Subject: Drill training places for our dental schools

Dear design office,

We buy for a group of public university dental schools. For the coming framework tender we want a floor-standing haptic trainer. The student drills a virtual tooth with a handpiece that pushes back, holds a dental mirror whose position is followed, and sees tooth and instruments in depth where the hands really are. We expect to order 150 a year.

The drill needs at least 90 mm of travel in each of the three directions. It must hold 3 N of steady drilling force and give short peaks of 10 N. Enamel should feel hard: 50 N/mm at the handpiece. The handpiece must roll 100 degrees to either side, tilt 40 degrees either way and turn freely about its own stem. A clumsy push of 20 N must do no harm.

Students differ in height, so the hand support must move under power from 800 to 950 mm above the floor, with everything they look at moving along. They lean on it with up to 300 N. Several classes share each place every day, and it is wiped down between students.

A place in our rooms is 1.1 m wide, and the machine may take 1.1 m of depth. The floors are concrete and may be drilled. Two people must be able to set the machine down from a trolley, so 85 kg at most. Stability is to IEC 61010-1. We have 230 V sockets with C13 leads and wired network. The teaching screen at the student's right weighs 4.5 kg, has a VESA 100 pattern and gets pushed with up to 100 N.

One button within the student's reach must take the power off everything that moves. Our own technicians do the repairs, with hand tools.

Bids above 40,000 euro a place, installed, will be excluded.

Kind regards,
Purchasing, Joint Dental Schools

---

**What the hand asks of the arm**

Two demands pull against each other. The handpiece must feel light in free air, yet push back with 3 N for minutes and 10 N for moments. The arm must also survive 20 N from the student. The hand support carries 300 N, and the screen 100 N besides its own 44 N. All of this rides on a lift.

**Motors that stay off the hand**

A serial arm with motors at its joints is the obvious layout. Each 40 mm motor with its shaft weighs 544 g, so two of them riding along would add 1.1 kg to moving parts that I estimate at 0.5 kg. I fix all three motors to the frame and drive one shared link through cranks, couplers, rockers and 4 mm rods.

A 4:1 gearbox would give four times the force, but the hand would feel sixteen times the rotor's inertia, and the gear's friction too. So there is none; the linkage does the reduction. The two upper motors have 28 mm cranks and rockers of 56 and 50 mm, and their rods run down in a V. Together they lift the link; against each other they move it sideways. The third has a 17 mm crank, a 23 mm rocker arm and an 87 mm arm to the rod, and moves the link forward and back.

Each motor gives 0.187 N m continuously and 0.9 N m at peak. In reach, with both arms square to the coupler, one radian of motor moves the handle 17/23 × 87 = 64 mm. That makes 0.187/0.064 = 2.9 N steady and 14 N at peak. Upward I count on 5 N steady and 24 N at peak, still to be measured. A tension spring between the two rockers carries the link's weight low in the travel and about three quarters of it at the top.

Cranks, couplers, rockers and the swing arm are 7075, milled. The pivots run in pairs of flanged miniature bearings. A shim picked for each preloaded pair takes out the play, which the student would feel as a soft tooth. That costs bench time. The couplers' forked ends cannot be preloaded, so their outer rings are bonded.

**Measuring the push**

Motor current would be a free measure of force, but friction in the joints hides in it. Instead the link contains a 7075 block with three openings. Each leaves thin necks, 1 mm thick, that bend in one direction and carry a gauge bridge. The controller moves the arm according to the measured push.

The link's tail is a solid bar of 16 × 18 mm, lowered to 14 mm where the reach rocker's tip passes over it. It hangs from the beam on a ball-jointed rod at the left and a swing arm at the right, which also holds it sideways.

**Three turning axes through one point**

If the handpiece's axes missed each other, turning it would also shift the virtual drill. Roll, pitch and yaw therefore meet at one point. They are free joints with magnetic sensors. Pins in polyurethane sleeves stop roll at 115 degrees and pitch at 44.8 degrees, before the sensor leads go taut: the pitch lead needs 44 mm and has 70.

The mirror arm has six sensors and no motors. Only its position is wanted, and three more servo drives would work against the price ceiling.

**Seeing the tooth where the hands are**

A headset would need cleaning after every student. A fixed viewer needs a wipe of its window, and light polarising glasses, which part the images for the two eyes and can be each student's own. Two projectors throw their images through opposite polarisers onto a 120 × 90 mm screen, and a mirror shows it 30 mm above the hand rest. The hood sits on four dowels, so it can come off and go back without losing its alignment.

**Lifting all of it**

Separate adjustments for seat, viewer and rest would break the match between image and hands. Viewer, arm, rest and screen therefore share one bought column with 250 mm of stroke. It lifts about 40 kg; with a student leaning on the rest that is 392 + 300 = 692 N, against 1,400 N rated. Its screw locks itself. The rest's top travels from 764 to 1,014 mm. A sheet sleeve on the base and a cover on the lift still overlap by 30 mm at full height.

**Standing up to a shove**

At full height the top is about 1.56 m up. The standard's sideways push, 145 N for a machine of up to 74 kg, makes 226 N m. A free-standing machine of that mass would need its feet 0.31 m to each side of its centre of mass, and 800 N on the rest's tip would need feet further forward, where the student's own feet are. Doubling the 10 mm steel plate would add about 23 kg and break the 85 kg limit. The floors may be drilled, so an M6 anchor goes through each of four hollow levelling glides. The plate's middle lies 112 mm to the right of the column, toward the screen.

**The screen's arm**

The arm is a 40 × 2 mm steel tube. The screen's centre is 334 mm out from its flange, so bending there is 144 N × 334 mm / 2,161 mm³ = 22 MPa. The screen also stands 272 mm toward the student, which twists the tube and adds 9 MPa of shear. Even with the push at the case's outer corner, 565 mm out, bending reaches only 33 MPa, and S235 yields at 235 MPa. The leads run inside, through a 30 mm opening. Two clamps hold a VESA 100 plate, and slackened they set the screen's lean.

**Processes for 150 a year**

- Frame and column covers are laser-cut and bent sheet; the decks are cut from 10 mm aluminium.
- The hood's top and back, the cabinet's sides and spine and the plinth are formed ABS, which needs only cheap tools. Blocks bonded inside take the screws.
- The two head covers and two projector pods are moulded ABS. Their recesses, raised rim and vents justify moulds; 3 mm walls and 1 to 2 degrees of draft suit them.
- Mechanism parts are milled or turned, with bores reamed for shafts and bearings.

**Power, leads and the stop**

One 24 V supply feeds drives and lift, a second the computers. A relay stands between the first supply and everything that moves. A red latching mushroom button on a yellow ground, on the head's left side, or the watchdog drops it, and the relay then shorts the motors, which brakes them. After a stop nothing moves until the power button behind it is pressed, which springs back. Where sensor leads cross a joint of the two arms, they lie in slack loops between fixed points.

**Building and repairing**

Lift, sleeve and frame go on the base first, then the electronics on their tray, then the cabinet. The haptic unit is built on the bench and hung on four M6 screws and two dowels. Viewer, rest, head covers and screen follow. For repairs, twelve screws free the rear panel; each cabinet side then slides 5 mm back off its studs and comes away sideways.

**Verdict on the brief**

- Travel of 90 mm: met, 100 mm in each of the three directions, measured through the middle. The full cube is not free: the rest takes its lower side edges, the buffers its upper ones, and the mirror's turret part of the top.
- Steady 3 N: met upward in mid travel by estimate; missed forward and back, at 2.9 N in the middle and 2.7 N or slightly less some 25 mm behind it; to be tested sideways and at the ends of travel. Behind the middle one radian of motor turns the reach rocker by 0.80 radian, not by 17/23 = 0.74, which leaves 0.187/(0.80 × 0.087) = 2.7 N. Shortening the rocker's 87 mm arm to 80 mm would cost travel and still give only 0.187/(0.80 × 0.080) = 2.9 N there. Crank, rocker and rod have to be worked out together, for 3 N over the whole reach and at least 90 mm of travel.
- Peaks of 10 N: met in mid travel by estimate; to be tested at the ends.
- 50 N/mm: missed by the structure alone, which gives perhaps 14 N/mm sideways and 25 upward, so the controller must correct for its bending; to be tested. This is the main risk. Link, swing arm, rockers and shafts must be stiffened, but not the sensor's necks, whose bending the gauges read; which of them gives most has to be worked out, and the hand will feel the added weight.
- Roll 100 and tilt 40 degrees, free turning: met at the joints, with 115 and 44.8 degrees; missed in mid travel, where the handpiece cannot stand upright under the hood. It needs 129 mm above its axes and has 88, or 38 at the top of the travel, so the chin must be raised by more than 41 mm, and by more than 91 mm for the whole travel, which shifts the image. The image screen hangs just above the chin, so the hood must grow taller too; how the optics must follow has to be worked out.
- 20 N push: to be tested on the complete arm.
- Depth where the hands are: drawn so, with the image's middle inside the drill's travel; its match with the handpiece is to be tested once the optics are reworked.
- Hand support from 800 to 950 mm: met, 764 to 1,014 mm.
- 300 N on the rest: met in the lift's thrust and in the rest's rails, at about 50 MPa, or 100 MPa if one rail takes it all, against a yield strength of 240 MPa for 6061-T6. The rest's joint and the column's guides, which see 300 N × 380 mm = 114 N m, are to be tested.
- Several classes a day: life not shown. Springs, sensor leads and the force sensor's necks need a fatigue sum, the lift's duty cycle must be checked with its maker, and a complete arm has to run an endurance test.
- Wiping down: met with a damp cloth. Without polarising glasses the viewer shows no depth, so a pair, not yet in the parts list, goes into each box, to be wiped like the window; students' own pairs are bought besides. The arms' bearings are shielded but not sealed, so they must not be sprayed.
- Space: met, under 0.92 m wide with the mirror arm stretched out, and about 0.95 m deep with its cables.
- 85 kg: met by estimate, 70 to 74 kg.
- IEC 61010-1 stability: to be tested, and only when anchored. Standing free, it would tip at about 85 N sideways. The mounting instructions therefore have one person hold it, with the lift down, until the anchors are tight.
- Mains, network and VESA 100: met, with a C14 inlet for the C13 lead, an RJ45 socket and a plate drilled at 100 × 100 mm.
- 100 N on the screen: met in the arm's tube; clamps, weld and screwed joints to be tested.
- One button: met, by the red mushroom button on the head's left side, about 230 mm from the handpiece in mid travel. An ordinary power button could drop the relay too, but nobody in a hurry would know it for the stop.
- Repairs with hand tools: met for covers, electronics, motors and handpiece; missed for the arms' bearings, which need a press and newly picked shims. Both arms are therefore stocked as exchange units, shimmed at the works and screwed on with hand tools. Whether the schools take that for their own repair has still to be asked.
- 40,000 euro: not costed; parts, assembly and installation must be priced before we bid. The passive mirror arm, formed covers, bought lift and gearless motors serve it.

**An arm still too soft for enamel**

The model that follows lacks three changes called for in the verdict: the stiffer arm, the stronger reach drive, and the raised chin with its taller hood. All three hold up its release.

design.py (build123d, millimetres) builds the pieces and their assembly, and ends with product, the parts list, where each made piece names the folder of its shop programs. Its other words: bodies: what moves as one, the first standing still; joins: how the copies of a body hold; joints: a tree, each at 0 in the pose drawn; stops: copies that meet at the end of a range; loops: pins that close a linkage; springs: their two ends; cables: drawn only; order: each copy with the way it comes from, and how far; show: about six seconds of the product at work; beside: lies by the product; carries: the load of its use; yearly: how many are made in a year; spec: the ratings, loads, sizes and flows of such a product; drives: what moves each axis; tools: tool points with their payload. Part 1 of 6:

FILE: design.py
"""Haptic dental trainer: a three-motor drill arm, a tracked mirror arm and a stereo viewer on a lifting column."""

import functools
import math
from typing import NamedTuple

from build123d import *


X, Y, Z = Vector(1, 0, 0), Vector(0, 1, 0), Vector(0, 0, 1)
SIDES = (1, -1)  # right, left

# Base and plinth
PAD_H, BASE_T = 2, 10
BASE_TOP = PAD_H + BASE_T
BASE_MIDDLE = 112  # the plate lies off to the right, under the screen
BASE_FRONT, BASE_WAIST, BASE_REAR = (218, -209), (259, 40), (263, 346)  # half width, y
BASE_NOSE, BASE_TAIL, BASE_CORNER = -222, 364, 18
GLIDES = [(BASE_MIDDLE + s * x, y) for s in SIDES for x, y in ((203, -192), (246, 330))]
GLIDE_D, GLIDE_STUD, ANCHOR_D = 30, 12, 6  # each glide is hollow: an M6 floor anchor of the site goes through it and bears on the plate
PLINTH_H, PLINTH_WALL, TRIM_PLAY = 77, 2.6, 0.08
PLINTH_FLARE = ((0, 7.9), (70, 4.2), (77, 3.3))  # height, distance from the sleeve
SLEEVE_T, SLEEVE_H = 1.2, 400
SLEEVE_HALF, SLEEVE_WING, SLEEVE_TAIL = 64, 84, 62
SLEEVE_APEX, SLEEVE_CORNER, SLEEVE_STEP, SLEEVE_KNEE, SLEEVE_REAR = -140, -102, 12, 172, 328
SLEEVE_BULGE, SLEEVE_SWEEP, COVER_CORNER = 108, 2000, 8
FOOT_BLOCK = (16, 26, 18)

# Lift and frame
LIFT_Y, LIFT_TUBE, LIFT_RAM, LIFT_TUBE_TOP, LIFT_RAM_FOOT = -45, 90, 76, 640, 260
LIFT_RANGE = [-80, 170]  # at its lowest the skirt stays 43 above the plinth and 120 above the base plate
DECK_Z, DECK_T, DECK_FRONT, UPPER_DECK_FRONT, HORN_FRONT = 786, 10, -244, -97, -146
SHIM_T = 1.2  # between each deck and the mast's left flange; picked from 0.8 to 1.5 to suit the mast
OUTRIGGER_Y, OUTRIGGER_HALF, OUTRIGGER_SCREW_X = -180, 127, 63
MAST_T, MAST_HALF, MAST_WEB, MAST_FRONT = 3, 62, 33, -58
MAST_FOOT, MAST_SHOULDER, MAST_TOP = 500, 1058, 1090
MAST_IN = MAST_HALF - MAST_T
MAST_HOLE = 5.8  # ISO 273 coarse for the decks' M5 screws, as two bends lie between the flanges
TRAY_T, TRAY_FLANGE, TRAY_TOP = 3, 30, 1135
ARM_BAR_W, ARM_BAR_T = 50, 10
TAIL_WAY_HALF, TAIL_WAY_Z, TAIL_WAY_REAR, TAIL_WAY_CORNER = 45, (870, 930), 60, 5  # the shared link's tail swings through the mast's web into the tray, until the reach rocker is on its buffer
CABLE_Z = 955  # the lower grommets lie above the swing's way
WEB_WINDOWS, TRAY_WINDOWS, GROMMET_D = [(-26, 1042), (-26, CABLE_Z), (36, CABLE_Z)], [(70, 1045), (68, 545)], 32

# Covers that ride on the lift
SKIRT_Z = 212
COVER_T, COVER_HALF, COVER_WING, COVER_STEP = 1.5, 76, 91, 5
COVER_APEX, COVER_FRONT, COVER_BULGE, COVER_LEG = -151, -107, 130, -62
CABINET_WALL, CABINET_SWEEP, CABINET_REAR, CABINET_EAVE, CABINET_PITCH = 3.5, 3750, 362, 1107, 33
SPINE_HALF, SPINE_FRONT, SPINE_REAR, SPINE_FOOT, SPINE_TOP, SPINE_WALL = 50, 133, 340, 1116, 1147, 2.2
CABINET_SEAM = 0.6
PANEL_Y, PANEL_T, PANEL_HALF = 334, 2, 70.3
BLOCK_LEVELS, BLOCK_H, BLOCK_L = (520, 830, 1045), 16, 18
SKIRT_LEVEL, SKIRT_H, LUG_T, LUG_X = 232, 24, 1.2, 80.2  # each side's two lower corners are held beside the sleeve
GROWTH = 1.5  # each side hangs on its top rear screw; its other fixings have so much play up and down
FAN_AT, INLET_AT, NETWORK_AT, GLAND_AT = (0, 1052), (-26, 560), (-26, 615), (-26, 512)
FAN, FAN_T, FAN_HOLES = 92, 25, 82.5  # the standard 92 mm frame
HEAD_HALF, HEAD_WALL, HEAD_FLOOR, HEAD_SILL, HEAD_MOUTH = 135, 3, 771, 782, 69.5
HEAD_PLAN = [(-8, -255), (84, -252, 100), (HEAD_HALF, -212, 12), (HEAD_HALF, -86, 20), (-8, -6)]
HEAD_EAVE, HEAD_SLOPES = (HEAD_HALF, -212, 1014), (0.58, 0.27)  # the shoulder rises inward and rearward
HEAD_DRAFT, MOUTH_RIM = 1.1, (8, 1.2)
SHUT_OFF = 3  # the sill and the edge round the column leave the seam at this angle, as the mould's halves shut there
GATE_SEAM = 0.6  # between the head covers and under each pod's rim, so that a gate's vestige stays clear of the next piece
HEAD_GATE_Y = {1: -200, -1: -188}  # the two vestiges pass each other
BUTTON_AT, SWITCH_AT, SWITCH_SINK = (-128, 880), (-130, 824), 3
STOP_BUTTON_AT, STOP_BUTTON_D, STOP_BUTTON_L, STOP_GROUND = (-178, 850), 16, 26, (20.2, 42, 1)  # the red button stands in a yellow ring

# Hood: y runs up the slope from the front edge, z stands square on it
HOOD = Pos(0, -477, 1036) * Rot(X=36.5)
HOOD_HALF, HOOD_L, HOOD_BAND, HOOD_CROWN = 73.5, 581, 19, 10
HOOD_RIDGE, HOOD_SWEEP = (HOOD_L / 2 + 55, 26), 2445
BACK_CENTRE, BACK_R, BACK_BAND, BACK_FOOT = (293, -103), 300, 44, -298
HOOD_WALL, BACK_WALL, CHEEK_T, HOOD_SIDE_T, CHIN_T = 2.1, 2.4, 3, 4, 1.5
CHEEK_OUT = MAST_HALF + CHEEK_T
HOOD_SIDE_OUT = CHEEK_OUT + HOOD_SIDE_T
CHIN = [(3, -24), (73, -125), (193, -145)]
HOOD_SIDE_FOOT = 1062
WINDOW = (122, 96, 58)  # across, along, middle
BAR_W, BAR_T, TOP_BLOCK_H, BACK_BLOCK_H = 20, 8, 14, 35
POD_WALL, POD_DRAFT, POD_ENDS, POD_BULGE = 3, 2, 141, 160
PODS = {-1: [(289, -155, 6), (312, -169, 20), (510, -180, 6), (515, -112, 6), (326, -108, 6)],
        1: [(260, -92, 6), (286, -108, 20), (499, -112, 6), (504, -18, 6), (323, -6, 6)]}
VENT_W, VENT_PITCH, VENT_RUNS = 4, 9.5, ((406, 448), (454, 492))
VENT_STARTS, VENT_FRONT_END = (345, 307, 314, 321, 328), 400  # the front run, from the lowest row up; it follows the pod's slanted end
POD_FIXINGS, POD_BLOCK = {-1: ((1, 20), (1, 178), (2, 48)), 1: ((1, 30), (1, 190), (2, 70))}, (10, 14, 13)  # which wall, and how far along it
PROJECTORS = {-1: (412, -142), 1: (412, -58)}
PROJECTOR, PROJECTOR_EAR, LENS_OFF, VIDEO_OFF, VIDEO_D = (58, 104, 38), 12, 24, -24, 24

# Haptic unit: the origin lies between the rockers' pivots, in their front face
UNIT = Pos(0, -172, 980)
PLATE_Y, PLATE_T, PLATE_HALF, PLATE_H = 11, 12, 105, 24
BEAM_HALF, BEAM_FOOT, BEAM_END = 20, -1, 172
UPPER_DECK_Z = UNIT.position.Z + PLATE_H
MOTOR_X, MOTOR_D, MOTOR_L, MOTOR_PCD, MOTOR_PILOT, MOTOR_SHAFT = 41, 40, 71, 22, 15, 23
LEVER_T, LEVER_HUB, CRANK_R, COUPLER_L, COUPLER_W, COUPLER_SLOT, COUPLER_WEB = 6, 9, 28, 37, 11, 7, 3
ROCKER_X, ROCKER_IN, ROCKER_OUT, ROCKER_SPREAD, ROCKER_W, V_ROD_L = 75, 56, 50, 190, 12, 153
ARCH_L, ARCH_ANGLE, ARCH_END, ARCH_HOLE = 36, 43, 48, 26
CRANK_HUB, CLAMP_SEAT, CLAMP_SLIT, SHAFT_FLAT = 8, 4.6, 1.5, 2.5  # each crank's hub is slit; its pinch screw lies along the motor shaft's flat
REACH_MOTOR, REACH_PIVOT, BRACKET_X, BRACKET_T, BRACKET_WALL, BRACKET_YS = (62, -43), (66, 10), -17.5, 8.5, 4.5, (48, 80)
REACH_CRANK_X, REACH_COUPLER_X, REACH_ROCKER_X, REACH_SEAT, REACH_NOTCH, REACH_POCKET = -9.5, -1.9, 10, 5.4, -2.5, -6.8
# Crank and coupler come into line 7 degrees of the rocker beyond the rear buffer and 4 beyond its steel pin, and nowhere at the front
REACH_CRANK_R, REACH_COUPLER_L, REACH_PIN_R, REACH_PIN_ANGLE, REACH_ROCKER_L, REACH_ROD_L = 17, 44, 23, 32, 87, 122
REACH_COUPLER_T, REACH_COUPLER_WAIST, REACH_BOSS_D, REACH_SHOULDER = 5, 7, 10, 10
# A bearing beside the coupler carries the end of the reach motor's shaft, and seven tenths of the coupler's force
SUPPORT_X, SUPPORT_EYE, SUPPORT_FOOT = (2.3, 6.2), 9.5, (12, 31, 14)  # its foot: from and to behind the motor's axis, half height
REACH_HORN, REACH_POST_R, REACH_ANCHOR = (24, -50), 60, (26, 106)  # radius and angle; the spring lies over the pivot in mid workspace
STOP_D, STOP_L, BUFFER_D, BUFFER_L = 5, 22, 8, 7.5
ROCKER_STOP, REACH_STOPS = (22.5, 34), ((24, 171.5), (34, -10.5))  # radius and angle about the pivot
INDEX_D, ROCKER_INDEX, REACH_INDEX = 3, (16, -32), (45, -73)  # a pin through rocker and frame gives each sensor its zero
SPARE_D, BEAM_TOP_HOLES, BEAM_SIDE_HOLES, PLATE_TOP_HOLE, TAIL_SIDE_HOLES = 3, (37, 67), (167, (5, 15)), 58, (-8.5, -1)
TAIL_Y, HANG_Z, HANG_L, SWING_X, HANGER_T = 144, 10, 120, 26.1, 8
SWING_T, SWING_HUB, SWING_FOOT, SWING_BLADE = 15, 16, 9, 8
STUD_REACH, SOCKET_L, ROD_D, ROD_IN = 8.5, 17.5, 4, 8
HANG_X = -BEAM_HALF - HANGER_T - STUD_REACH
SPRING_POST, POST_D, HOOK_OFF = (13.5, 55), 2.5, 4
GROOVE_OFF, GROOVE_W = 12, 1  # a groove in each long post holds the hook, and so the spring clear of the links

# Shared link, lying level
TAIL_Z, TAIL_W, TAIL_FOOT, TAIL_H = -90, 16, -97, 18
V_BALL, REACH_BALL = (6, -STUD_REACH, -121), (-28, -84)
SENSOR_W, POST_Y, POST_FOOT, ARM_Z, ARM_END_Y, LAP_L = 20, (-38, -18), -105, (-56, -40), -92, 18
FLEXURES, FLEX_SPAN, FLEX_SLOT, FLEX_WEB = (-71, -46, -64), 9, 3.5, 1
NOSE_Y = (-74, -110)
TOOL = Vector(0, -170, -70)  # where the gimbal's axes meet, in mid workspace

# Gimbal and drill handle, about the tool point
ROLL_BODY_Y, ROLL_HALF, ROLL_EAR_X, ROLL_EAR_R, ROLL_SLOPE, ROLL_TOP = (28, 58.4), 14, 9.5, 6.5, (10, 30), 17.5
PITCH_SENSOR_X, PITCH_SENSOR_Y, PITCH_CRANK_R, PITCH_LINK_W, CRANK_POCKET = -4.7, 35, 14.5, 6, (24.5, 48, 4.8)
BLOCK_X, BLOCK_HALF, BLOCK_Z = (-9, 9), 8, (-19, 12)
COUPLING_D, COUPLING_Z, STUB_D = 12, (13.5, 28.2), 6
ROLL_STOP_D, ROLL_BUFFER_D, ROLL_BUFFER_L = 3, 6, 5
PITCH_STOP_D, PITCH_BUFFER_D, PITCH_BUFFER_L, PITCH_STOP_Y = 4, 7, 16, 16.2
ROLL_STOP_R, ROLL_SWING, SNOUT_D, SNOUT_L, WING_HALF, WING_FOOT = 13.5, 115, 17, 4.5, 15, -14
KEY_D, KEY_L, STUB_FLAT = 2, 4, (2, 3)  # a pin in the coupling lets the stub in only with its flat toward it
NECK_L, NECK_D, GRIP_L, GRIP_D, GRIP_BEND, GRIP_KNURL = 46, 11, 96, 15, 35, (10, 50)
NECK_PEG_D, NECK_PEG_L = 6, 6.5  # the neck's peg reaches on into the grip and carries the hand's moment; both steps are bonded with epoxy

# Mirror arm
SHOULDER, ELBOW = Vector(52, -213, 989.6), Vector(-33, -270, 963)
MIRROR_LINK_W, MIRROR_LINK_H, BRIDGE_W, BRIDGE_FOOT, BRIDGE_T = 18, 17, 20, 22, 16
LINK_WEB, LINK_HUB, ELBOW_H = 8, 13, 23  # the link arches over the drill arm
TURRET_TOP, TURRET_FOOT, TILT_Z, MIRROR_HEAD_T, WRIST_SQUARE = 16.5, 8, 945, 14, 15
KNUCKLE_T, KNUCKLE_CLEAR, EAR_T, EAR_GAP, SENSOR_BOSS = 10, 15.5, 3, 1.3, 8  # each knuckle is a tongue in a fork
FORK_HALF = KNUCKLE_T / 2 + EAR_GAP + EAR_T
FRICTION_RING, RING_SEAT = (9, 2), (13.25, 0.4)
SLEEVE_END, MIRROR_ROD_D, MIRROR_HEAD_X, WRIST_DROP, WRIST_L = 56, 10, 103, 17, 34
MIRROR_HANDLE_D, MIRROR_HANDLE_L = 8, 68
TWIST_STOP_AT, TWIST_STOP_D, TWIST_STOP_L, TWIST_STOP_IN = (8.7, 45), 3, 14, 9  # radius and angle
TWIST_DOG = (10.5, 4, 3.5)  # the rod's dog meets that pin: reach, width, thickness
SLEEVE_SQUARE, TURRET_POST, SLEEVE_POST = 18, (5.5, 13), 29  # the counter spring lies behind the arm

# Sensor leads
LEAD_D, LEAD_H, LEAD_SLOT, LEAD_PITCH = 1, 1.2, 5, 2.4  # clips and plugs hold a lead so high over their face; each sensor's two leads leave side by side through a slot
CLIP_W, CLIP_T, CLIP_EYE, PLUG = 4, 0.6, 3.2, (9, 4)

# Hand rest and knob
REST_Z, REST_T, REST_HALF, REST_RAIL, REST_CENTRE, REST_EDGE = 833, 11, 66, 28, -359, 4
REST_PLATE_T, STRUT_X, STRUT_T, STRUT_RAIL = 8, 41, 8, 12
REST_REAR = DECK_FRONT - REST_PLATE_T
RIB_X, RIB_T, RIB_H, RIB_END, RIB_POST = 52, 10, 36, -10, 10
KNOB = Pos(0, -412, 786) * Rot(X=75)
KNOB_D, CUP_D, CUP_FLOOR, CUP_RIM = 78, 86, 10, 13

# Side screen: x along its lower edge, y into its case
SCREEN_TURN, SCREEN_LEAN = 47, 37
SCREEN = Pos(406, -302, 960) * Rot(Z=-SCREEN_TURN) * Rot(X=-SCREEN_LEAN)
CASE, BEZEL, DISPLAY = (422, 36, 300), (406, 280), (336, 219)
COMB_X, COMB_Y, COMB_H, COMB_SLOTS, COMB_PITCH, COMB_SLOT = (-187, 207), (12, 34), 30, 17, 22.5, 6.5
VESA, VESA_T, CLAMP_X, CLAMP_W, CLAMP_H, CLAMP_GAP, CLAMP_SPAN = 100, 6, 25, 16, 24.5, 1, 54
ARM_D, ARM_WALL, ARM_BEND, ARM_Y, ARM_DROP = 40, 2, 120, -30, -36
FLANGE, FLANGE_T, CABLE_WAY = (44, 76), 8, 30  # a video plug goes through
PEDAL = Pos(199, -393, 0) * Rot(Z=-51)
PEDAL_SIZE = (70, 106, 31)

DROOP, ROLL, PITCH, MIRROR_TILT, MIRROR_LEAN = 9.2, 65.4, 12, 26, 4


# ---------------------------------------------------------------- sketches, holes and screws

def level(z):
    return Plane.XY.offset(z)


def side(x):
    return Plane.YZ.offset(x)


def facing(y):
    """The x-z plane at y; its normal points to the user."""
    return Plane.XZ.offset(-y)


def frame(at, z, x=None):
    return Location(Plane(at, z_dir=z) if x is None else Plane(at, x_dir=x, z_dir=z))


def point(place, *at):
    return (place * Pos(Vector(*at))).position


def heading(place, way):
    return point(place, way) - place.position


def polar(r, angle):
    return Vector(r * math.cos(math.radians(angle)), r * math.sin(math.radians(angle)))


def bearing_of(v):
    return math.degrees(math.atan2(v.Y, v.X))


def stations(corners, shift=0.0, closed=True):
    """For each corner (x, y, radius) its point, or the start, middle and end of its arc, shifted to the right of the way."""
    points, out = [Vector(c[0], c[1]) for c in corners], []
    for i, (p, corner) in enumerate(zip(points, corners)):
        a, b = (p - points[i - 1]).normalized(), (points[(i + 1) % len(points)] - p).normalized()
        if not closed:
            a, b = (b if i == 0 else a), (a if i == len(points) - 1 else b)
        turn = math.atan2(a.cross(b).Z, a.dot(b))
        if len(corner) < 3:
            out.append((p + (a + b).cross(Z) * (shift / (1 + a.dot(b))),))
            continue
        r, hand = corner[2], math.copysign(1, turn)
        centre = p - a * (r * math.tan(abs(turn) / 2)) - a.cross(Z) * (r * hand)
        out.append(tuple(centre + way.cross(Z) * (r * hand + shift) for way in (a, (a + b).normalized(), b)))
    return out


def face_through(stops):
    edges = []
    for stop, after in zip(stops, stops[1:] + stops[:1]):
        if len(stop) == 3:
            edges.append(Edge.make_three_point_arc(*stop))
        if (after[0] - stop[-1]).length > 1e-4:
            edges.append(Edge.make_line(stop[-1], after[0]))
    face = Face(Wire(edges))
    return face if face.normal_at().Z > 0 else -face


def figure(corners, grow=0.0):
    """A polygon with rounded corners; grow offsets one that runs anticlockwise."""
    return face_through(stations(corners, grow))


def oblong(x0, x1, y0, y1, r=0):
    return figure([(x, y, r) if r else (x, y) for x, y in ((x0, y0), (x1, y0), (x1, y1), (x0, y1))])


def disc(d, x=0, y=0):
    return Face(Wire.make_circle(d / 2, Plane((x, y, 0))))


def lever(length, r0, r1):
    """Two eyes and their tangents, along x."""
    a, end = math.degrees(math.acos((r0 - r1) / length)), Vector(length, 0)
    return face_through([(polar(r0, a), Vector(-r0, 0), polar(r0, -a)), (end + polar(r1, -a), end + Vector(r1, 0), end + polar(r1, a))])


def both_sides(half):
    """The corners of a symmetric outline from those of its right half."""
    return half + [(-c[0], *c[1:]) for c in half[::-1] if c[0]]


def strip(line, t):
    """The section of a bent sheet from its middle line."""
    return face_through(stations(line, t / 2, False) + [stop[::-1] for stop in stations(line, -t / 2, False)[::-1]])


def spin(profile, mode=Mode.ADD):
    """Revolves corners (radius, z) about z."""
    return revolve(Plane.XZ * figure(profile), Axis.Z, mode=mode)


def cut(sketch, amount, **more):
    return extrude(sketch, amount, mode=Mode.SUBTRACT, **more)


THREAD = {2: 0.4, 3: 0.5, 4: 0.7, 5: 0.8, 6: 1, 8: 1.25, 12: 1.5, 16: 1}
CLEARANCE = {2: 2.4, 3: 3.4, 4: 4.5, 5: 5.5, 6: 6.6, 8: 9}
CAP, BUTTON, SUNK = "ISO4762", "ISO7380", "ISO10642"
CAP_HEAD = {2: 3.8, 3: 5.5, 4: 7, 5: 8.5, 6: 10, 8: 13}
KEY = {2: 1.5, 3: 2.5, 4: 3, 5: 4, 6: 5, 8: 6}
CLINCH = {4: (5.4, 7.9), 5: (6.4, 8.7)}  # shank and body of a clinch nut
LEAD_IN, DRILL_POINT = 0.3, 118
PRESS, SHAFT_PRESS, BEARING_PRESS = 0.02, 0.03, 0.01  # reamed so much undersize: the holes for pins and 3 mm shafts, the hubs on larger shafts, the outer rings' seats
BOND_GAP = 0.02  # an outer ring that no preload holds on its flange is bonded with retaining compound, in a seat reamed so much oversize
SLOT_PLAY, SLOT_TRAVEL = 0.04, 1  # a dowel's room across its slot, and along it to either side
DOWEL_SEAT = 3.03  # the piece that slips over two 3 mm dowels is reamed oversize by the scatter of their distance
SLIP = 0.005  # the shafts are ground to g5 and slide through the inner rings
# Before a pair of bearings gets its shaft, the room between its inner rings is gauged under a dead weight (5, 8, 15 and 20 N for bores of 3, 4, 6 and 8), and a shim is picked
# to fill it. That takes up the scatter of the stack and all the play: the inner rings stand PRELOAD closer than the outer ones
SHIM_ROOM, PRELOAD = 0.2, 0.04


class Bore(NamedTuple):
    """A hole from at along way. kind: drill, tap, ream or slot. counter, ledge: diameter and depth of a counterbore and of a wider one above it; sink: of a 90 degree mouth;
    notch: how far a slot runs sideways from the ledge; travel: how far a dowel's slot runs to either side."""
    at: Vector
    way: Vector
    d: float
    depth: float
    kind: str = "drill"
    through: bool = True
    counter: tuple = None
    sink: float = 0
    ledge: tuple = None
    notch: Vector = None
    travel: Vector = None

    @property
    def pilot(self):
        return round(round(self.d, 1) - {"drill": 0, "ream": 0.1 if self.d <= 6 else 0.25, "tap": THREAD.get(self.d)}[self.kind], 2)

    @property
    def drilled(self):
        return self.depth + {"drill": 0, "ream": 0.8, "tap": 2 * THREAD.get(self.d, 0)}[self.kind]

    def cutter(self):
        r, top = self.d / 2, self.counter[1] if self.counter else 0
        mouth = self.sink / 2 if self.sink else r + LEAD_IN * (self.kind in ("ream", "slot"))
        wide = self.counter[0] / 2 if self.counter else mouth
        widest, step = (self.ledge[0] / 2, self.ledge[1]) if self.ledge else (wide, -0.5)
        profile = [(0, -0.5), (widest, -0.5), (widest, step), (wide, step), (wide, top), (mouth, top), (r, top + mouth - r)]
        if self.through:
            profile += [(r, self.depth + 0.4), (0, self.depth + 0.4)]
        else:
            tip = self.pilot / 2 / math.tan(math.radians(DRILL_POINT / 2))
            profile += [(r, self.depth), (self.pilot / 2, self.depth), (self.pilot / 2, self.drilled), (0, self.drilled + tip)]
        profile = [p for p, q in zip(profile, profile[1:] + profile[:1]) if math.dist(p, q) > 1e-6]
        section = Plane.XZ * figure(profile)
        if self.kind == "slot":
            end = Y * self.travel.length
            half = Pos(end) * Solid.revolve(section, 180, Axis.Z) + Solid.extrude(Pos(-end) * section, end * 2)
            return frame(self.at, self.way, self.travel.cross(self.way)) * (half + Rot(Z=180) * half)
        return frame(self.at, self.way) * Solid.revolve(section, 360, Axis.Z)

    def slot(self):
        return frame(self.at, self.way, self.notch) * Solid.extrude(lever(self.notch.length, LEAD_SLOT / 2, LEAD_SLOT / 2), Z * self.ledge[1])


def reamed(at, way, d, depth, through=True, counter=None):
    return [Bore(Vector(at), way, d, depth, "ream", through, counter)]


def tight(at, way, d, depth, through=True):
    return reamed(at, way, round(d - PRESS, 2), depth, through)


def hub_bore(at, way, d, depth, through=True, counter=None):
    return reamed(at, way, round(d - SHAFT_PRESS, 2), depth, through, counter)


def doweled(first, second, way, d, depth):
    """The seats for two dowels that stand in another piece: a reamed hole, and a milled slot that points to it and takes up the scatter of their distance."""
    return reamed(first, way, d, depth) + [Bore(second, way, d + SLOT_PLAY, depth, "slot", travel=(second - first).normalized() * SLOT_TRAVEL)]


def bearing_seat(at, way, d, depth, counter=None):
    return reamed(at, way, round(d - BEARING_PRESS, 2), depth, True, counter)


def bonded_seat(at, way, d, depth):
    return reamed(at, way, round(d + BOND_GAP, 2), depth)


def threaded(at, way, d, depth, through=True):
    return [Bore(Vector(at), way, d, depth, "tap", through)]


def blind(way, depth, *points, d=SPARE_D):
    return [Bore(Vector(at), way, d, depth, through=False) for at in points]


def drilled(blank, *holes):
    """The piece with its holes; it keeps the blank and the list of holes for the shop."""
    bores = [bore for group in holes for bore in group]
    with BuildPart() as p:
        add(blank)
        add([bore.cutter() for bore in bores] + [bore.slot() for bore in bores if bore.notch], mode=Mode.SUBTRACT)
    part = p.part
    part.blank, part.bores = blank, bores
    return part


class Screws(NamedTuple):
    """A set of like screws: each seat is the point under the head and the way the shank points."""
    kind: str
    d: int
    length: float
    seats: list

    def clear(self, thick, sunk=0, below=0):
        counter, sink = ((CAP_HEAD[self.d] + 0.5, sunk) if sunk else None), 2.24 * self.d * (self.kind == SUNK)
        return [Bore(at + way * (below - sunk), way, CLEARANCE[self.d], thick, counter=counter, sink=sink) for at, way in self.seats]

    def tapped(self, below, thick=None):
        depth = thick or self.length - below + 2 * THREAD[self.d]
        return [Bore(at + way * below, way, self.d, depth, "tap", bool(thick)) for at, way in self.seats]

    def clinched(self, below, thick):
        return [Bore(at + way * below, way, CLINCH[self.d][0], thick) for at, way in self.seats]

    def behind(self, grip):
        """Where the nuts stand."""
        return [frame(at + way * grip, way) for at, way in self.seats]

    def within(self, *places):
        return self._replace(seats=[(point(place, at), heading(place, way)) for place in places for at, way in self.seats])

    def some(self, test):
        return self._replace(seats=[seat for seat in self.seats if test(seat[0])])


def screws(kind, d, length, way, points):
    return Screws(kind, d, length, [(Vector(p), way) for p in points])


def opposed(kind, d, length, x, points):
    """Screws from both sides toward the middle, at (y, z)."""
    return Screws(kind, d, length, [(Vector(s * x, y, z), X * -s) for s in SIDES for y, z in points])


def square(a, b):
    return [(i * a, j * b) for i in SIDES for j in SIDES]


SENSOR_T, SENSOR_GAP, PLAIN_HEAD, MAGNET_HEAD, MAGNET_PILOT = 3, 1, 0.8, 1.4, 0.4


class Race(NamedTuple):
    """A flanged miniature ball bearing. shoulder: across its shaft's head and spacers; well: across the room for flange and magnet; sensor: across the sensor's seat."""
    name: str
    bore: float
    outside: float
    width: float
    flange: float
    lip: float
    shoulder: float
    well: float
    magnet: float = 0
    sensor: float = 0

    @property
    def ledge(self):
        """From the flange's seat to the ledge on which the sensor lies."""
        return self.lip + MAGNET_HEAD - MAGNET_PILOT + self.magnet + SENSOR_GAP


SMALL, LARGE = Race("F683ZZ", 3, 7, 3, 8.1, 0.8, 4.2, 8.5, 1.5, 10), Race("F684ZZ", 4, 9, 4, 10.3, 1, 5.2, 10.5, 2, 12)
MAIN, HEAVY = Race("F686ZZ", 6, 13, 5, 15, 1.1, 7.4, 15.5, 2.5, 17), Race("F688ZZ", 8, 16, 5, 18, 1.1, 9.6, 18.5)


# ---------------------------------------------------------------- where the links stand

def meet(a, ra, b, rb, hand):
    """Where two circles cross, left (1) or right (-1) of the line from a to b."""
    d = (b - a).length
    return a + polar(ra, bearing_of(b - a) + hand * math.degrees(math.acos((ra * ra + d * d - rb * rb) / (2 * ra * d))))


def flat_on(plane, at, toward, flip=False):
    """The place of a flat lever that lies in a plane of the unit, from one pin toward the next."""
    return UNIT * frame(plane.from_local_coords(at), -plane.z_dir if flip else plane.z_dir, plane.from_local_coords(toward) - plane.from_local_coords(at))


TAIL = Vector(0, TAIL_Y, HANG_Z - HANG_L)
SAG = Pos(TAIL) * Rot(X=DROOP) * Pos(0, -TAIL_Y, -TAIL_Z)
LINK = UNIT * SAG
GIMBAL = LINK * Pos(TOOL)
ROLLED = GIMBAL * Rot(Y=ROLL)
PITCHED = ROLLED * Rot(X=PITCH)
GRIP = PITCHED * Pos(0, 0, NECK_L) * Rot(Y=GRIP_BEND)
PITCH_CRANK = ROLLED * Pos(0, PITCH_SENSOR_Y, 0) * Rot(X=PITCH)
PITCH_LINK = ROLLED * Pos(point(Rot(X=PITCH), 0, 0, -PITCH_CRANK_R))

# The right crank, coupler, rocker and rod in the x-z plane; the left ones mirror them
ROCKER_PIVOT, CRANK_PIVOT = Vector(ROCKER_X, 0), Vector(MOTOR_X, 0)
V_FOOT = point(SAG, V_BALL)
V_HEAD = meet(ROCKER_PIVOT, ROCKER_OUT, Vector(V_FOOT.X, V_FOOT.Z), math.sqrt(V_ROD_L ** 2 - (V_FOOT.Y + STUD_REACH) ** 2), 1)
ROCKER_PIN = ROCKER_PIVOT + polar(ROCKER_IN, bearing_of(V_HEAD - ROCKER_PIVOT) + ROCKER_SPREAD)
CRANK_PIN = meet(CRANK_PIVOT, CRANK_R, ROCKER_PIN, COUPLER_L, 1)


def paired(a, b):
    return {s: flat_on(facing(LEVER_T / 2), Vector(s * a.X, a.Y), Vector(s * b.X, b.Y), s > 0) for s in SIDES}


CRANKS, COUPLERS, ROCKERS = paired(CRANK_PIVOT, CRANK_PIN), paired(CRANK_PIN, ROCKER_PIN), paired(ROCKER_PIVOT, ROCKER_PIN)

# The reach drive in the y-z plane
REACH_FOOT = point(SAG, SENSOR_W / 2 + STUD_REACH, *REACH_BALL)
REACH_HEAD_X = REACH_ROCKER_X + LEVER_T / 2 + STUD_REACH
REACH_HEAD = meet(Vector(REACH_PIVOT), REACH_ROCKER_L, Vector(REACH_FOOT.Y, REACH_FOOT.Z), math.sqrt(REACH_ROD_L ** 2 - (REACH_HEAD_X - REACH_FOOT.X) ** 2), 1)
REACH_PIN = Vector(REACH_PIVOT) + polar(REACH_PIN_R, bearing_of(REACH_HEAD - Vector(REACH_PIVOT)) + REACH_PIN_ANGLE)
REACH_CRANK_PIN = meet(Vector(REACH_MOTOR), REACH_CRANK_R, REACH_PIN, REACH_COUPLER_L, 1)
REACH_CRANK = flat_on(side(REACH_CRANK_X), Vector(REACH_MOTOR), REACH_CRANK_PIN, True)
REACH_COUPLER = flat_on(side(REACH_COUPLER_X), REACH_CRANK_PIN, REACH_PIN)
REACH_ROCKER = flat_on(side(REACH_ROCKER_X), Vector(REACH_PIVOT), REACH_HEAD)
SWING = flat_on(side(SWING_X), Vector(TAIL_Y, HANG_Z), Vector(TAIL_Y, TAIL.Z))
ALL_CRANKS = [CRANKS[1], CRANKS[-1], REACH_CRANK]
MOTORS = [*(UNIT * frame((s * MOTOR_X, PLATE_Y + PLATE_T, 0), -Y, X) for s in SIDES), UNIT * frame((BRACKET_X, *REACH_MOTOR), X, Y)]
ROTORS = [frame(m.position, heading(m, Z), -heading(c, X)) for m, c in zip(MOTORS, ALL_CRANKS)]


class Ball(NamedTuple):
    """An angle ball joint: its middle, the way of its stud and of its socket, and the copies and bodies that they are screwed to."""
    at: Vector
    stud: Vector
    shank: Vector
    host: str
    host_body: str
    rod: str
    rod_body: str

    @property
    def socket(self):
        return frame(self.at, self.stud - self.shank * self.stud.dot(self.shank), self.shank)


def rod_ends(rod, body, head, head_stud, host, host_body, foot, foot_stud, foot_host):
    way = (foot - head).normalized()
    return [Ball(head, head_stud, way, host, host_body, rod, body), Ball(foot, foot_stud, -way, foot_host, "link", rod, body)]


BALLS = [
    *(ball for k, (s, hand) in enumerate(zip(SIDES, ("right", "left")), 1) for ball in rod_ends(
        f"Push rod-{k}", f"{hand} rod", point(UNIT, s * V_HEAD.X, -STUD_REACH, V_HEAD.Y), Y, f"Rocker-{k}", f"{hand} rocker",
        point(UNIT, s * V_FOOT.X, V_FOOT.Y, V_FOOT.Z), heading(LINK, Y), "Force sensor-1")),
    *rod_ends("Reach rod-1", "reach rod", point(UNIT, REACH_HEAD_X, REACH_HEAD.X, REACH_HEAD.Y), -X, "Reach rocker-1", "reach rocker", point(UNIT, REACH_FOOT), -X, "Force sensor-1"),
    *rod_ends("Hanger rod-1", "hanger rod", point(UNIT, HANG_X, TAIL_Y, HANG_Z), X, "Hanger-1", "carriage", point(LINK, HANG_X, TAIL_Y, TAIL_Z), X, "Tail beam-1"),
    Ball(point(LINK, SWING_X, TAIL_Y, TAIL_Z), -X, Z, "Tail beam-1", "link", "Swing-1", "swing"),
]
RODS = [frame(ball.at + ball.shank * (SOCKET_L - ROD_IN), ball.shank) for ball in BALLS[::2]]

MIRROR_LINK_L = round(math.hypot(ELBOW.X - SHOULDER.X, ELBOW.Y - SHOULDER.Y))
MIRROR_LINK = Pos(SHOULDER.X, SHOULDER.Y, ELBOW.Z) * Rot(Z=bearing_of(ELBOW - SHOULDER))
TURRET = Pos(point(MIRROR_LINK, MIRROR_LINK_L, 0, TILT_Z - ELBOW.Z))
MIRROR_ARM = TURRET * Rot(Y=MIRROR_TILT)
MIRROR_HEAD = MIRROR_ARM * Pos(-MIRROR_HEAD_X, 0, 0)
WRIST = MIRROR_HEAD * Pos(0, 0, -WRIST_DROP) * Rot(Y=MIRROR_LEAN - MIRROR_TILT - 90)
TWIST_PIN = polar(*TWIST_STOP_AT)
MIRROR_ROD = MIRROR_ARM * frame((-SLEEVE_END - 1.5, 0, 0), -X, (0, -TWIST_PIN.X, -TWIST_PIN.Y))
MIRROR_ROD_L = MIRROR_HEAD_X - SLEEVE_END - 1.5 - MIRROR_LINK_W / 2
MIRROR_HANDLE = WRIST * frame((-WRIST_L - EAR_GAP, 0, 0), -X)


class Spring(NamedTuple):
    """A tension spring, hooked round two posts on two bodies."""
    wire: float
    outer: float
    coils: int
    free: float
    posts: list
    bodies: tuple
    off: float = HOOK_OFF

    @property
    def hooks(self):
        a, b = (point(post, 0, 0, self.off) for post in self.posts)
        way = (b - a).normalized() * (POST_D / 2)
        return a + way, b - way

    @property
    def fitted(self):
        return round((self.hooks[1] - self.hooks[0]).length, 2)


ANCHOR = Vector(REACH_PIVOT) + polar(*REACH_ANCHOR)
REACH_FACE = REACH_ROCKER_X + LEVER_T / 2
SPRING_POSTS = [*(frame(point(ROCKERS[s], polar(*SPRING_POST)) - Y * (LEVER_T / 2), -Y, X) for s in SIDES),
                TURRET * frame((TURRET_POST[0], FORK_HALF, TURRET_POST[1]), Y), MIRROR_ARM * frame((-SLEEVE_POST, FORK_HALF, 0), Y)]
SHORT_POSTS = [UNIT * frame((REACH_FACE, ANCHOR.X, ANCHOR.Y), X), REACH_ROCKER * Pos(REACH_POST_R, 0, LEVER_T / 2)]
SPRINGS = {
    # 13 to 16 N: it bears the drill arm's weight just above the hand rest, and three quarters of it at the top
    "Balance spring": Spring(0.7, 7, 63, 54, SPRING_POSTS[1::-1], ("left rocker", "right rocker"), GROOVE_OFF),
    # 22 N, past centre to either side: it cancels the pull of the hanging link toward the middle
    "Reach spring": Spring(0.8, 7, 36, 38, SHORT_POSTS, ("carriage", "reach rocker")),
    # 6 to 10 N: it bears the mirror arm's weight; the friction ring holds what is left over
    "Counter spring": Spring(0.6, 6.5, 14, 16, SPRING_POSTS[2:], ("turret", "mirror sleeve"), GROOVE_OFF),
}


class Pivot(NamedTuple):
    """A headed shaft in two flanged bearings. The place lies under the flange next to the hub and points into the housing; its x is the way of the sensor's leads.
    The shaft slides in from the far side and is pressed into the hub until head, inner rings, shim, spacers and hub lie together, so that no force goes through the balls."""
    race: Race
    place: Location
    span: float
    shaft: str
    long: float
    housing: str
    housing_body: str
    hub: str
    hub_body: str
    sensed: bool = True
    gap: float = 0.5
    forked: bool = False  # the hub lies between the bearings
    closed_by: str = None  # what holds a fork's near inner ring: a second "stub" like the shaft, or a "screw" in the shaft's end
    recess: float = 0  # in the near face of a fork's hub

    @property
    def preload(self):
        """The near inner ring of a coupler's fork floats, so it has none."""
        return PRELOAD if self.closed_by or not self.forked else 0

    @property
    def neck(self):
        """The place under the shaft's head."""
        return self.place * Pos(0, 0, self.span + self.race.lip - self.preload)

    @property
    def tail(self):
        """The place on the near inner ring's outer face."""
        return self.place * Pos(0, 0, -self.race.lip) * Rot(X=180)

    @property
    def necks(self):
        return [self.neck, self.tail] if self.closed_by == "stub" else [self.neck]

    @property
    def head(self):
        return MAGNET_HEAD if self.sensed else PLAIN_HEAD

    def seats(self, inner):
        return [self.place, self.place * Pos(0, 0, self.span - self.preload * inner) * Rot(X=180)]

    @property
    def spacers(self):
        """Where each of the two begins, and its length; the shim follows the first."""
        inside, room = self.race.width - self.race.lip, SHIM_ROOM * bool(self.preload)
        if self.forked:
            return [(self.span - inside - self.gap, round(self.gap - room, 1)), (inside, round(self.gap + self.recess, 1))]
        return [(inside, round(self.span - 2 * inside - room, 1)), (-self.race.lip - self.gap, self.gap)]

    @property
    def shim(self):
        return self.place * Pos(0, 0, sum(self.spacers[0]))


def knuckle(place, leads, *parts, **more):
    return Pivot(LARGE, place * frame((0, -FORK_HALF, 0), Y, leads), 2 * FORK_HALF, "Knuckle shaft", 20.4, *parts, gap=EAR_GAP, forked=True, closed_by="screw", **more)


COUPLER_T, FORK_GAP, ROCKER_GAP = COUPLER_SLOT + 2 * SMALL.width, 1.3, 3.9
PITCH_GAP = ROLL_HALF - LARGE.width + LARGE.lip - BLOCK_X[1]
REACH_SPAN, SWING_SPAN, ROLL_SPAN, YAW_SPAN, TWIST_SPAN, SHOULDER_SPAN, ELBOW_SPAN, SMALL_SPAN = 17, 36, 27, 23, 32, 22, 15, 11
PIVOTS = {
    **{f"{hand} {name}": pivot for k, (s, hand) in enumerate(zip(SIDES, ("right", "left")), 1) for name, pivot in (
        ("rocker", Pivot(MAIN, UNIT * frame((s * ROCKER_X, PLATE_Y, 0), Y), PLATE_T, "Rocker shaft", 24, "Cross plate-1", "carriage", f"Rocker-{k}", f"{hand} rocker", gap=ROCKER_GAP)),
        *((f"{hub.lower()} pin", Pivot(SMALL, frame(point(COUPLERS[s], x, 0, 0) + Y * (COUPLER_T / 2), -Y), COUPLER_T, "Fork shaft", 14.5, f"Coupler-{k}", f"{hand} coupler",
                                       f"{hub}-{k}", f"{hand} {hub.lower()}", False, FORK_GAP, True)) for hub, x in (("Crank", 0), ("Rocker", COUPLER_L))))},
    "reach rocker": Pivot(MAIN, UNIT * frame((REACH_SEAT, *REACH_PIVOT), -X, Z), REACH_SPAN, "Reach shaft", 25.5, "Beam-1", "carriage", "Reach rocker-1", "reach rocker"),
    **{f"reach {hub} pin": Pivot(SMALL, REACH_COUPLER * frame((x, 0, -s * REACH_COUPLER_T / 2), Z * s), REACH_COUPLER_T, "Coupler shaft", 13.5, "Reach coupler-1", "reach coupler",
                                 f"Reach {hub}-1", f"reach {hub}", False, FORK_GAP) for hub, x, s in (("crank", 0, 1), ("rocker", REACH_COUPLER_L, -1))},
    "swing": Pivot(HEAVY, UNIT * frame((BEAM_HALF, TAIL_Y, HANG_Z), -X), SWING_SPAN, "Swing shaft", 54.5, "Beam-1", "carriage", "Swing-1", "swing", False),
    "roll": Pivot(MAIN, LINK * frame((0, NOSE_Y[1], TOOL.Z), Y, -X), ROLL_SPAN, "Roll shaft", 39, "Nose-1", "link", "Roll body-1", "roll link"),
    "pitch": Pivot(LARGE, ROLLED * frame((ROLL_HALF, 0, 0), -X), 2 * ROLL_HALF, "Pitch shaft", 10.4, "Roll body-1", "roll link", "Pitch block-1", "pitch block", False, PITCH_GAP, True, "stub"),
    "pitch sensor": Pivot(SMALL, ROLLED * frame((PITCH_SENSOR_X, PITCH_SENSOR_Y, 0), X, -Z), SMALL_SPAN, "Sensor shaft", 16, "Roll body-1", "roll link", "Pitch crank-1", "pitch crank"),
    "yaw": Pivot(LARGE, PITCHED * frame((0, 0, BLOCK_Z[1]), -Z, X), YAW_SPAN, "Yaw shaft", 31.5, "Pitch block-1", "pitch block", "Handle coupling-1", "drill"),
    "mirror shoulder": Pivot(MAIN, frame(SHOULDER, Z, -Y), SHOULDER_SPAN, "Shoulder shaft", 37, "Mirror bridge-1", "carriage", "Mirror link-1", "mirror link"),
    "mirror elbow": Pivot(LARGE, MIRROR_LINK * frame((MIRROR_LINK_L, 0, 0), Z, Y), ELBOW_SPAN, "Elbow shaft", 25, "Mirror link-1", "mirror link", "Turret-1", "turret"),
    "mirror tilt": knuckle(MIRROR_ARM, -Z, "Mirror sleeve-1", "mirror sleeve", "Turret-1", "turret", recess=RING_SEAT[1]),
    "mirror twist": Pivot(LARGE, MIRROR_ARM * frame((-SLEEVE_END, 0, 0), X, -Z), TWIST_SPAN, "Twist shaft", 43, "Mirror sleeve-1", "mirror sleeve", "Mirror rod-1", "mirror head"),
    "mirror wrist": knuckle(WRIST, -X, "Mirror wrist-1", "mirror wrist", "Mirror head-1", "mirror head"),
    "mirror spin": Pivot(SMALL, WRIST * frame((-WRIST_L, 0, 0), X, -Z), SMALL_SPAN, "Spin shaft", 21, "Mirror wrist-1", "mirror wrist", "Mirror handle-1", "mirror"),
}
KNUCKLES = [PIVOTS["mirror tilt"], PIVOTS["mirror wrist"]]
SUPPORT = UNIT * frame((SUPPORT_X[0], *REACH_MOTOR), X)
SHAFTS = {pivot.shaft: pivot for pivot in PIVOTS.values()}
ENCODERS = [UNIT * frame((s * ROCKER_X, PLATE_Y + PLATE_T, 0), Y, Z) for s in SIDES]

# Each stop's place is the tip of its pin
STOPS = [*(frame((s * at.X, -1, at.Y), Y) for s in SIDES for at in [ROCKER_PIVOT + polar(*ROCKER_STOP)]),
         *(frame((REACH_FACE + 0.5, at.X, at.Y), -X) for at in (Vector(REACH_PIVOT) + polar(*stop) for stop in REACH_STOPS))]
ROLL_STOP_IN, ROLL_STOP_L, PITCH_STOP_L = 8.5, 14, 2 * ROLL_HALF
ROLL_STOP, PITCH_STOP = frame((0, ROLL_BODY_Y[1] - ROLL_STOP_IN, ROLL_STOP_R), Y), frame((-ROLL_HALF, PITCH_STOP_Y, 0), X)
GAUGES = [LINK * frame((0, POST_Y[0], FLEXURES[0]), -Y, Z), LINK * frame((0, FLEXURES[1], ARM_Z[1]), Z, Y), LINK * frame((-SENSOR_W / 2, FLEXURES[2], sum(ARM_Z) / 2), -X, Y)]
GAUGE_BOARD = frame((0, POST_Y[0], -93), -Y, X)
GAUGE_BOARD_SIZE, BOARD_T = (26, 24), 1.6


class Mount(NamedTuple):
    """A clip or an in-line plug on a link's face; the lead runs along its x."""
    place: Location
    host: str
    body: str


# At each joint the lead lies in a slack loop between two anchors: a clip, or the sensor's moulded outlet in its slot. Each plug lies behind a clip, on the outside of its link
NOSE_KEEL, LINK_TOP = -10, MIRROR_LINK_H + LINK_WEB
CLIPS = {
    "pitch": Mount(ROLLED * frame((ROLL_HALF, 24, 9), X, -Y), "Roll body-1", "roll link"),
    "roll": Mount(ROLLED * frame((3.5, 47, -ROLL_EAR_R), -Z, Y), "Roll body-1", "roll link"),
    "nose": Mount(GIMBAL * frame((-4.3, 80, NOSE_KEEL), -Z, -Y), "Nose-1", "link"),
    "head": Mount(MIRROR_HEAD * frame((2, MIRROR_HEAD_T / 2, 2.8), Y, -X), "Mirror head-1", "mirror head"),
    "sleeve": Mount(MIRROR_ARM * frame((-50, -3.2, -SLEEVE_SQUARE / 2), -Z, X), "Mirror sleeve-1", "mirror sleeve"),
    "elbow": Mount(MIRROR_LINK * frame((MIRROR_LINK_L - 16, 0, LINK_TOP), Z, -X), "Mirror link-1", "mirror link"),
    "shoulder": Mount(MIRROR_LINK * frame((38, 0, LINK_TOP), Z, X), "Mirror link-1", "mirror link"),
}

PLUGS = {  # named for the sensor whose lead ends there; x points along the chain, toward the board
    "yaw": Mount(ROLLED * frame((ROLL_HALF, 35.5, 9), X, Y), "Roll body-1", "roll link"),
    "pitch sensor": Mount(GIMBAL * frame((-4.3, 89.5, NOSE_KEEL), -Z, Y), "Nose-1", "link"),
    "mirror spin": Mount(WRIST * frame((-28, FORK_HALF, -LEAD_PITCH / 2), Y, X), "Mirror wrist-1", "mirror wrist"),
    "mirror wrist": Mount(MIRROR_ARM * frame((-41, -3.2, -SLEEVE_SQUARE / 2), -Z, X), "Mirror sleeve-1", "mirror sleeve"),
    "mirror twist": Mount(MIRROR_ARM * frame((-28.5, LEAD_PITCH / 2, -SLEEVE_SQUARE / 2), -Z, -X), "Mirror sleeve-1", "mirror sleeve"),
    "mirror tilt": Mount(MIRROR_LINK * frame((MIRROR_LINK_L - 25, 0, LINK_TOP), Z, -X), "Mirror link-1", "mirror link"),
    "mirror elbow": Mount(MIRROR_LINK * frame((47, 0, LINK_TOP), Z, -X), "Mirror link-1", "mirror link"),
}


# ---------------------------------------------------------------- the hood's inside

def in_hood(y, z):
    p = point(HOOD.inverse(), 0, y, z)
    return p.Y, p.Z


HOOD_LINE = [(0, 0), (*HOOD_RIDGE, HOOD_SWEEP), (HOOD_L, 0)]
HOOD_RISE = bearing_of(Vector(HOOD_RIDGE))
HOOD_ARC = Vector(HOOD_RIDGE) - polar(HOOD_SWEEP * math.tan(math.radians(HOOD_RISE - bearing_of(Vector(HOOD_L, 0) - Vector(HOOD_RIDGE))) / 2), HOOD_RISE) + polar(HOOD_SWEEP, HOOD_RISE - 90)


def across(at, normal):
    """A place in the hood's middle plane whose z leans normal degrees from the hood's y."""
    way = polar(1, normal)
    return frame((0, at.X, at.Y), (0, way.X, way.Y), X)


def under_top(along, depth):
    """The place that lies depth under the hood's top."""
    normal = min(math.degrees(math.acos((along - HOOD_ARC.X) / HOOD_SWEEP)), 90 + HOOD_RISE)
    at = HOOD_ARC + polar(HOOD_SWEEP, normal) if normal < 90 + HOOD_RISE else polar(along, HOOD_RISE)
    return across(at - polar(depth, normal), normal)


def on_chin(leg, along):
    """The place on the inside of a leg of the chin; z points into the hood."""
    a, b = Vector(CHIN[leg]), Vector(CHIN[leg + 1])
    normal = bearing_of(b - a) + 90
    return across(a + (b - a).normalized() * along + polar(CHIN_T / 2, normal), normal)


TOP_BLOCKS = [under_top(along, HOOD_WALL + TOP_BLOCK_H) for along in (132, 500)]
BACK_BLOCK = across(Vector(BACK_CENTRE) + polar(BACK_R + HOOD_CROWN + 1 - BACK_WALL - BACK_BLOCK_H, -17), -17)
CHIN_SEATS = [on_chin(0, 17), on_chin(1, 110)]
# A front-surface mirror turns each projector's beam forward, through a left- or a right-handed polariser, onto the image screen.
# The viewing mirror shows that 30 above the hand rest, where the handle has 105 of room under the chin.
# The graphics computer squares the two slanted images and lays them on each other.
IMAGE_SCREEN, IMAGE_SIZE = across(Vector(185, -41.5), 173), (120, 90)
IMAGE_MIDDLE = point(IMAGE_SCREEN, 0, -(IMAGE_SIZE[1] + BAR_W / 2) / 2, 0)
FOLD_MIRROR, POLARISER, FOLD_HALF, FOLD_BASE, FOLD_WALL, FOLD_H = (45, 30, 2), (42, 42, 1), 22, 8, 4, 23


def fold_seat(s):
    lens = Vector(PROJECTORS[s]) + Vector(LENS_OFF, 0)
    normal = bearing_of(Vector(IMAGE_MIDDLE.Y, IMAGE_MIDDLE.Z) - lens) + 90 * s
    return across(lens - polar(FOLD_H, normal), normal)


FOLD_SEATS = [fold_seat(s) for s in PROJECTORS]
FOLDS = [seat * Rot(Z=90 * (s + 1)) for s, seat in zip(PROJECTORS, FOLD_SEATS)]  # the beam comes from -x and leaves toward -y
FOLD_FACE = frame(polar(FOLD_MIRROR[2], 45) + Z * FOLD_H, polar(-1, 45), polar(1, -45))
POLARISER_FACE = frame((0, -FOLD_HALF, POLARISER[1] / 2), -Y, X)
# Each bar's z points from the bar to what it carries
BARS = [*TOP_BLOCKS, BACK_BLOCK, *(seat * Rot(X=180) for seat in CHIN_SEATS), IMAGE_SCREEN, *FOLD_SEATS]


def pod_seat(s, wall, along):
    """The place on a hood side inside a pod's wall; x points into the pod."""
    a, b = (Vector(corner[:2]) for corner in PODS[s][wall:wall + 2])
    inward = polar(1, bearing_of(b - a) + 90)
    at = a + (b - a).normalized() * along + inward * POD_WALL
    return frame((s * HOOD_SIDE_OUT, at.X, at.Y), X * s, (0, inward.X, inward.Y))


POD_SEATS = [pod_seat(s, *fixing) for s in SIDES for fixing in POD_FIXINGS[s]]
LENSES = [frame((s * CHEEK_OUT, y, z), X * -s, Y) for s, (y, z) in PROJECTORS.items()]
HOOD_SIDE_POINTS = [*((p.Y, p.Z) for p in (under_top(along, 13).position for along in (45, 220, 440))), tuple(Vector(BACK_CENTRE) + polar(BACK_R - 34, -27))[:2], in_hood(-128, 1069)]


# ---------------------------------------------------------------- electrics on the tray

class Unit(NamedTuple):
    hand: int
    size: tuple
    places: list
    ears: list


UNITS = {
    "Graphics computer": Unit(-1, (200, 230, 55), [(195, 765)], square(80, 122)),
    "Real-time computer": Unit(-1, (170, 80, 42), [(185, 965)], square(60, 47)),
    "Drive supply": Unit(1, (240, 115, 41), [(206, 580)], square(55, 64.5)),
    "Logic supply": Unit(1, (215, 115, 30), [(208, 735)], square(55, 64.5)),
    "Servo amplifier": Unit(1, (75, 100, 24), [(105, 876), (185, 876), (265, 876)], [(0, 57), (0, -57)]),
    "Enable relay": Unit(1, (60, 58, 36), [(185, 1030)], [(0, 36), (0, -36)]),
    "Fuse holder": Unit(1, (40, 30, 20), [(274, 978)], [(0, 22), (0, -22)]),
}
EAR, UNIT_FEET = 3, 1


def unit_places(name):
    unit = UNITS[name]
    return [frame((unit.hand * TRAY_T / 2, y, z), X * unit.hand, Y) for y, z in unit.places]


BOARD_SIZE, BOARD_POSTS, SPACER_H = (104, 84), square(47, 37), 10
BOARD_PLUGS = {"computer": (-22, 33), "power": (8, 34), "gauges": (30, 34), "rockers": (-28, -34), "gimbal": (44, 10), "mirror": (28, -34)}
GAUGE_PLUGS = {"gauges": (0, 8.5), "loom": (0, -8.5)}
EARTHS = [frame((-TRAY_T / 2, 308, 660), -X, -Z), frame((-54, PANEL_Y, 556), -Y, Z), frame((-8, 240, BASE_TOP), Z, Y)]  # tray, rear panel, base plate
GROMMETS = [*(frame((x, MAST_WEB, z), Y) for x, z in WEB_WINDOWS), *(frame((-TRAY_T / 2, *at), X) for at in TRAY_WINDOWS)]
BOARD = Pos(0, -58, UPPER_DECK_Z + DECK_T + SPACER_H)
SPEAKER = Pos(98, OUTRIGGER_Y, DECK_Z) * Rot(Z=90)
SPINE_BLOCK = (14, 130, 42)
SPINE_Y = 240

# ---------------------------------------------------------------- screen arm

ARM_END = point(SCREEN, CLAMP_X + 22, CASE[1] + VESA_T + CLAMP_H + CLAMP_GAP / 2, ARM_DROP)
ARM_X = MAST_HALF + ARM_BAR_T
ARM_ROOT = Pos(ARM_X, ARM_Y, ARM_END.Z)
ARM_SLANT = (ARM_Y - ARM_END.Y) / math.sin(math.radians(SCREEN_TURN))
ARM_LINE = [(FLANGE_T, 0), (ARM_END.X - ARM_X - ARM_SLANT * math.cos(math.radians(SCREEN_TURN)), 0, ARM_BEND), (ARM_END.X - ARM_X, ARM_END.Y - ARM_Y)]
ARM_CLAMP_Y = CASE[1] + VESA_T + CLAMP_H + CLAMP_GAP / 2
CLAMPS = [SCREEN * frame((s * CLAMP_X, ARM_CLAMP_Y, ARM_DROP), X, Z * turn) for turn in SIDES for s in SIDES]  # two saddles, two caps

# ---------------------------------------------------------------- screws: all those of the two arms are set with threadlocker

FOOT_BLOCKS = [*(frame((s * (SLEEVE_HALF - SLEEVE_T), LIFT_Y + 6 * s, BASE_TOP), Z, X * -s) for s in SIDES),
               *(frame((x - 6, SLEEVE_REAR - SLEEVE_T, BASE_TOP), Z, -Y) for x in (-30, 30))]
FOOT_BLOCK_SCREW = screws(CAP, 5, 25, -Z, [(FOOT_BLOCK[0] / 2, -6, FOOT_BLOCK[2])])
SLEEVE_SCREW = screws(BUTTON, 4, 8, X, [(-SLEEVE_T, 6, FOOT_BLOCK[2] / 2)])
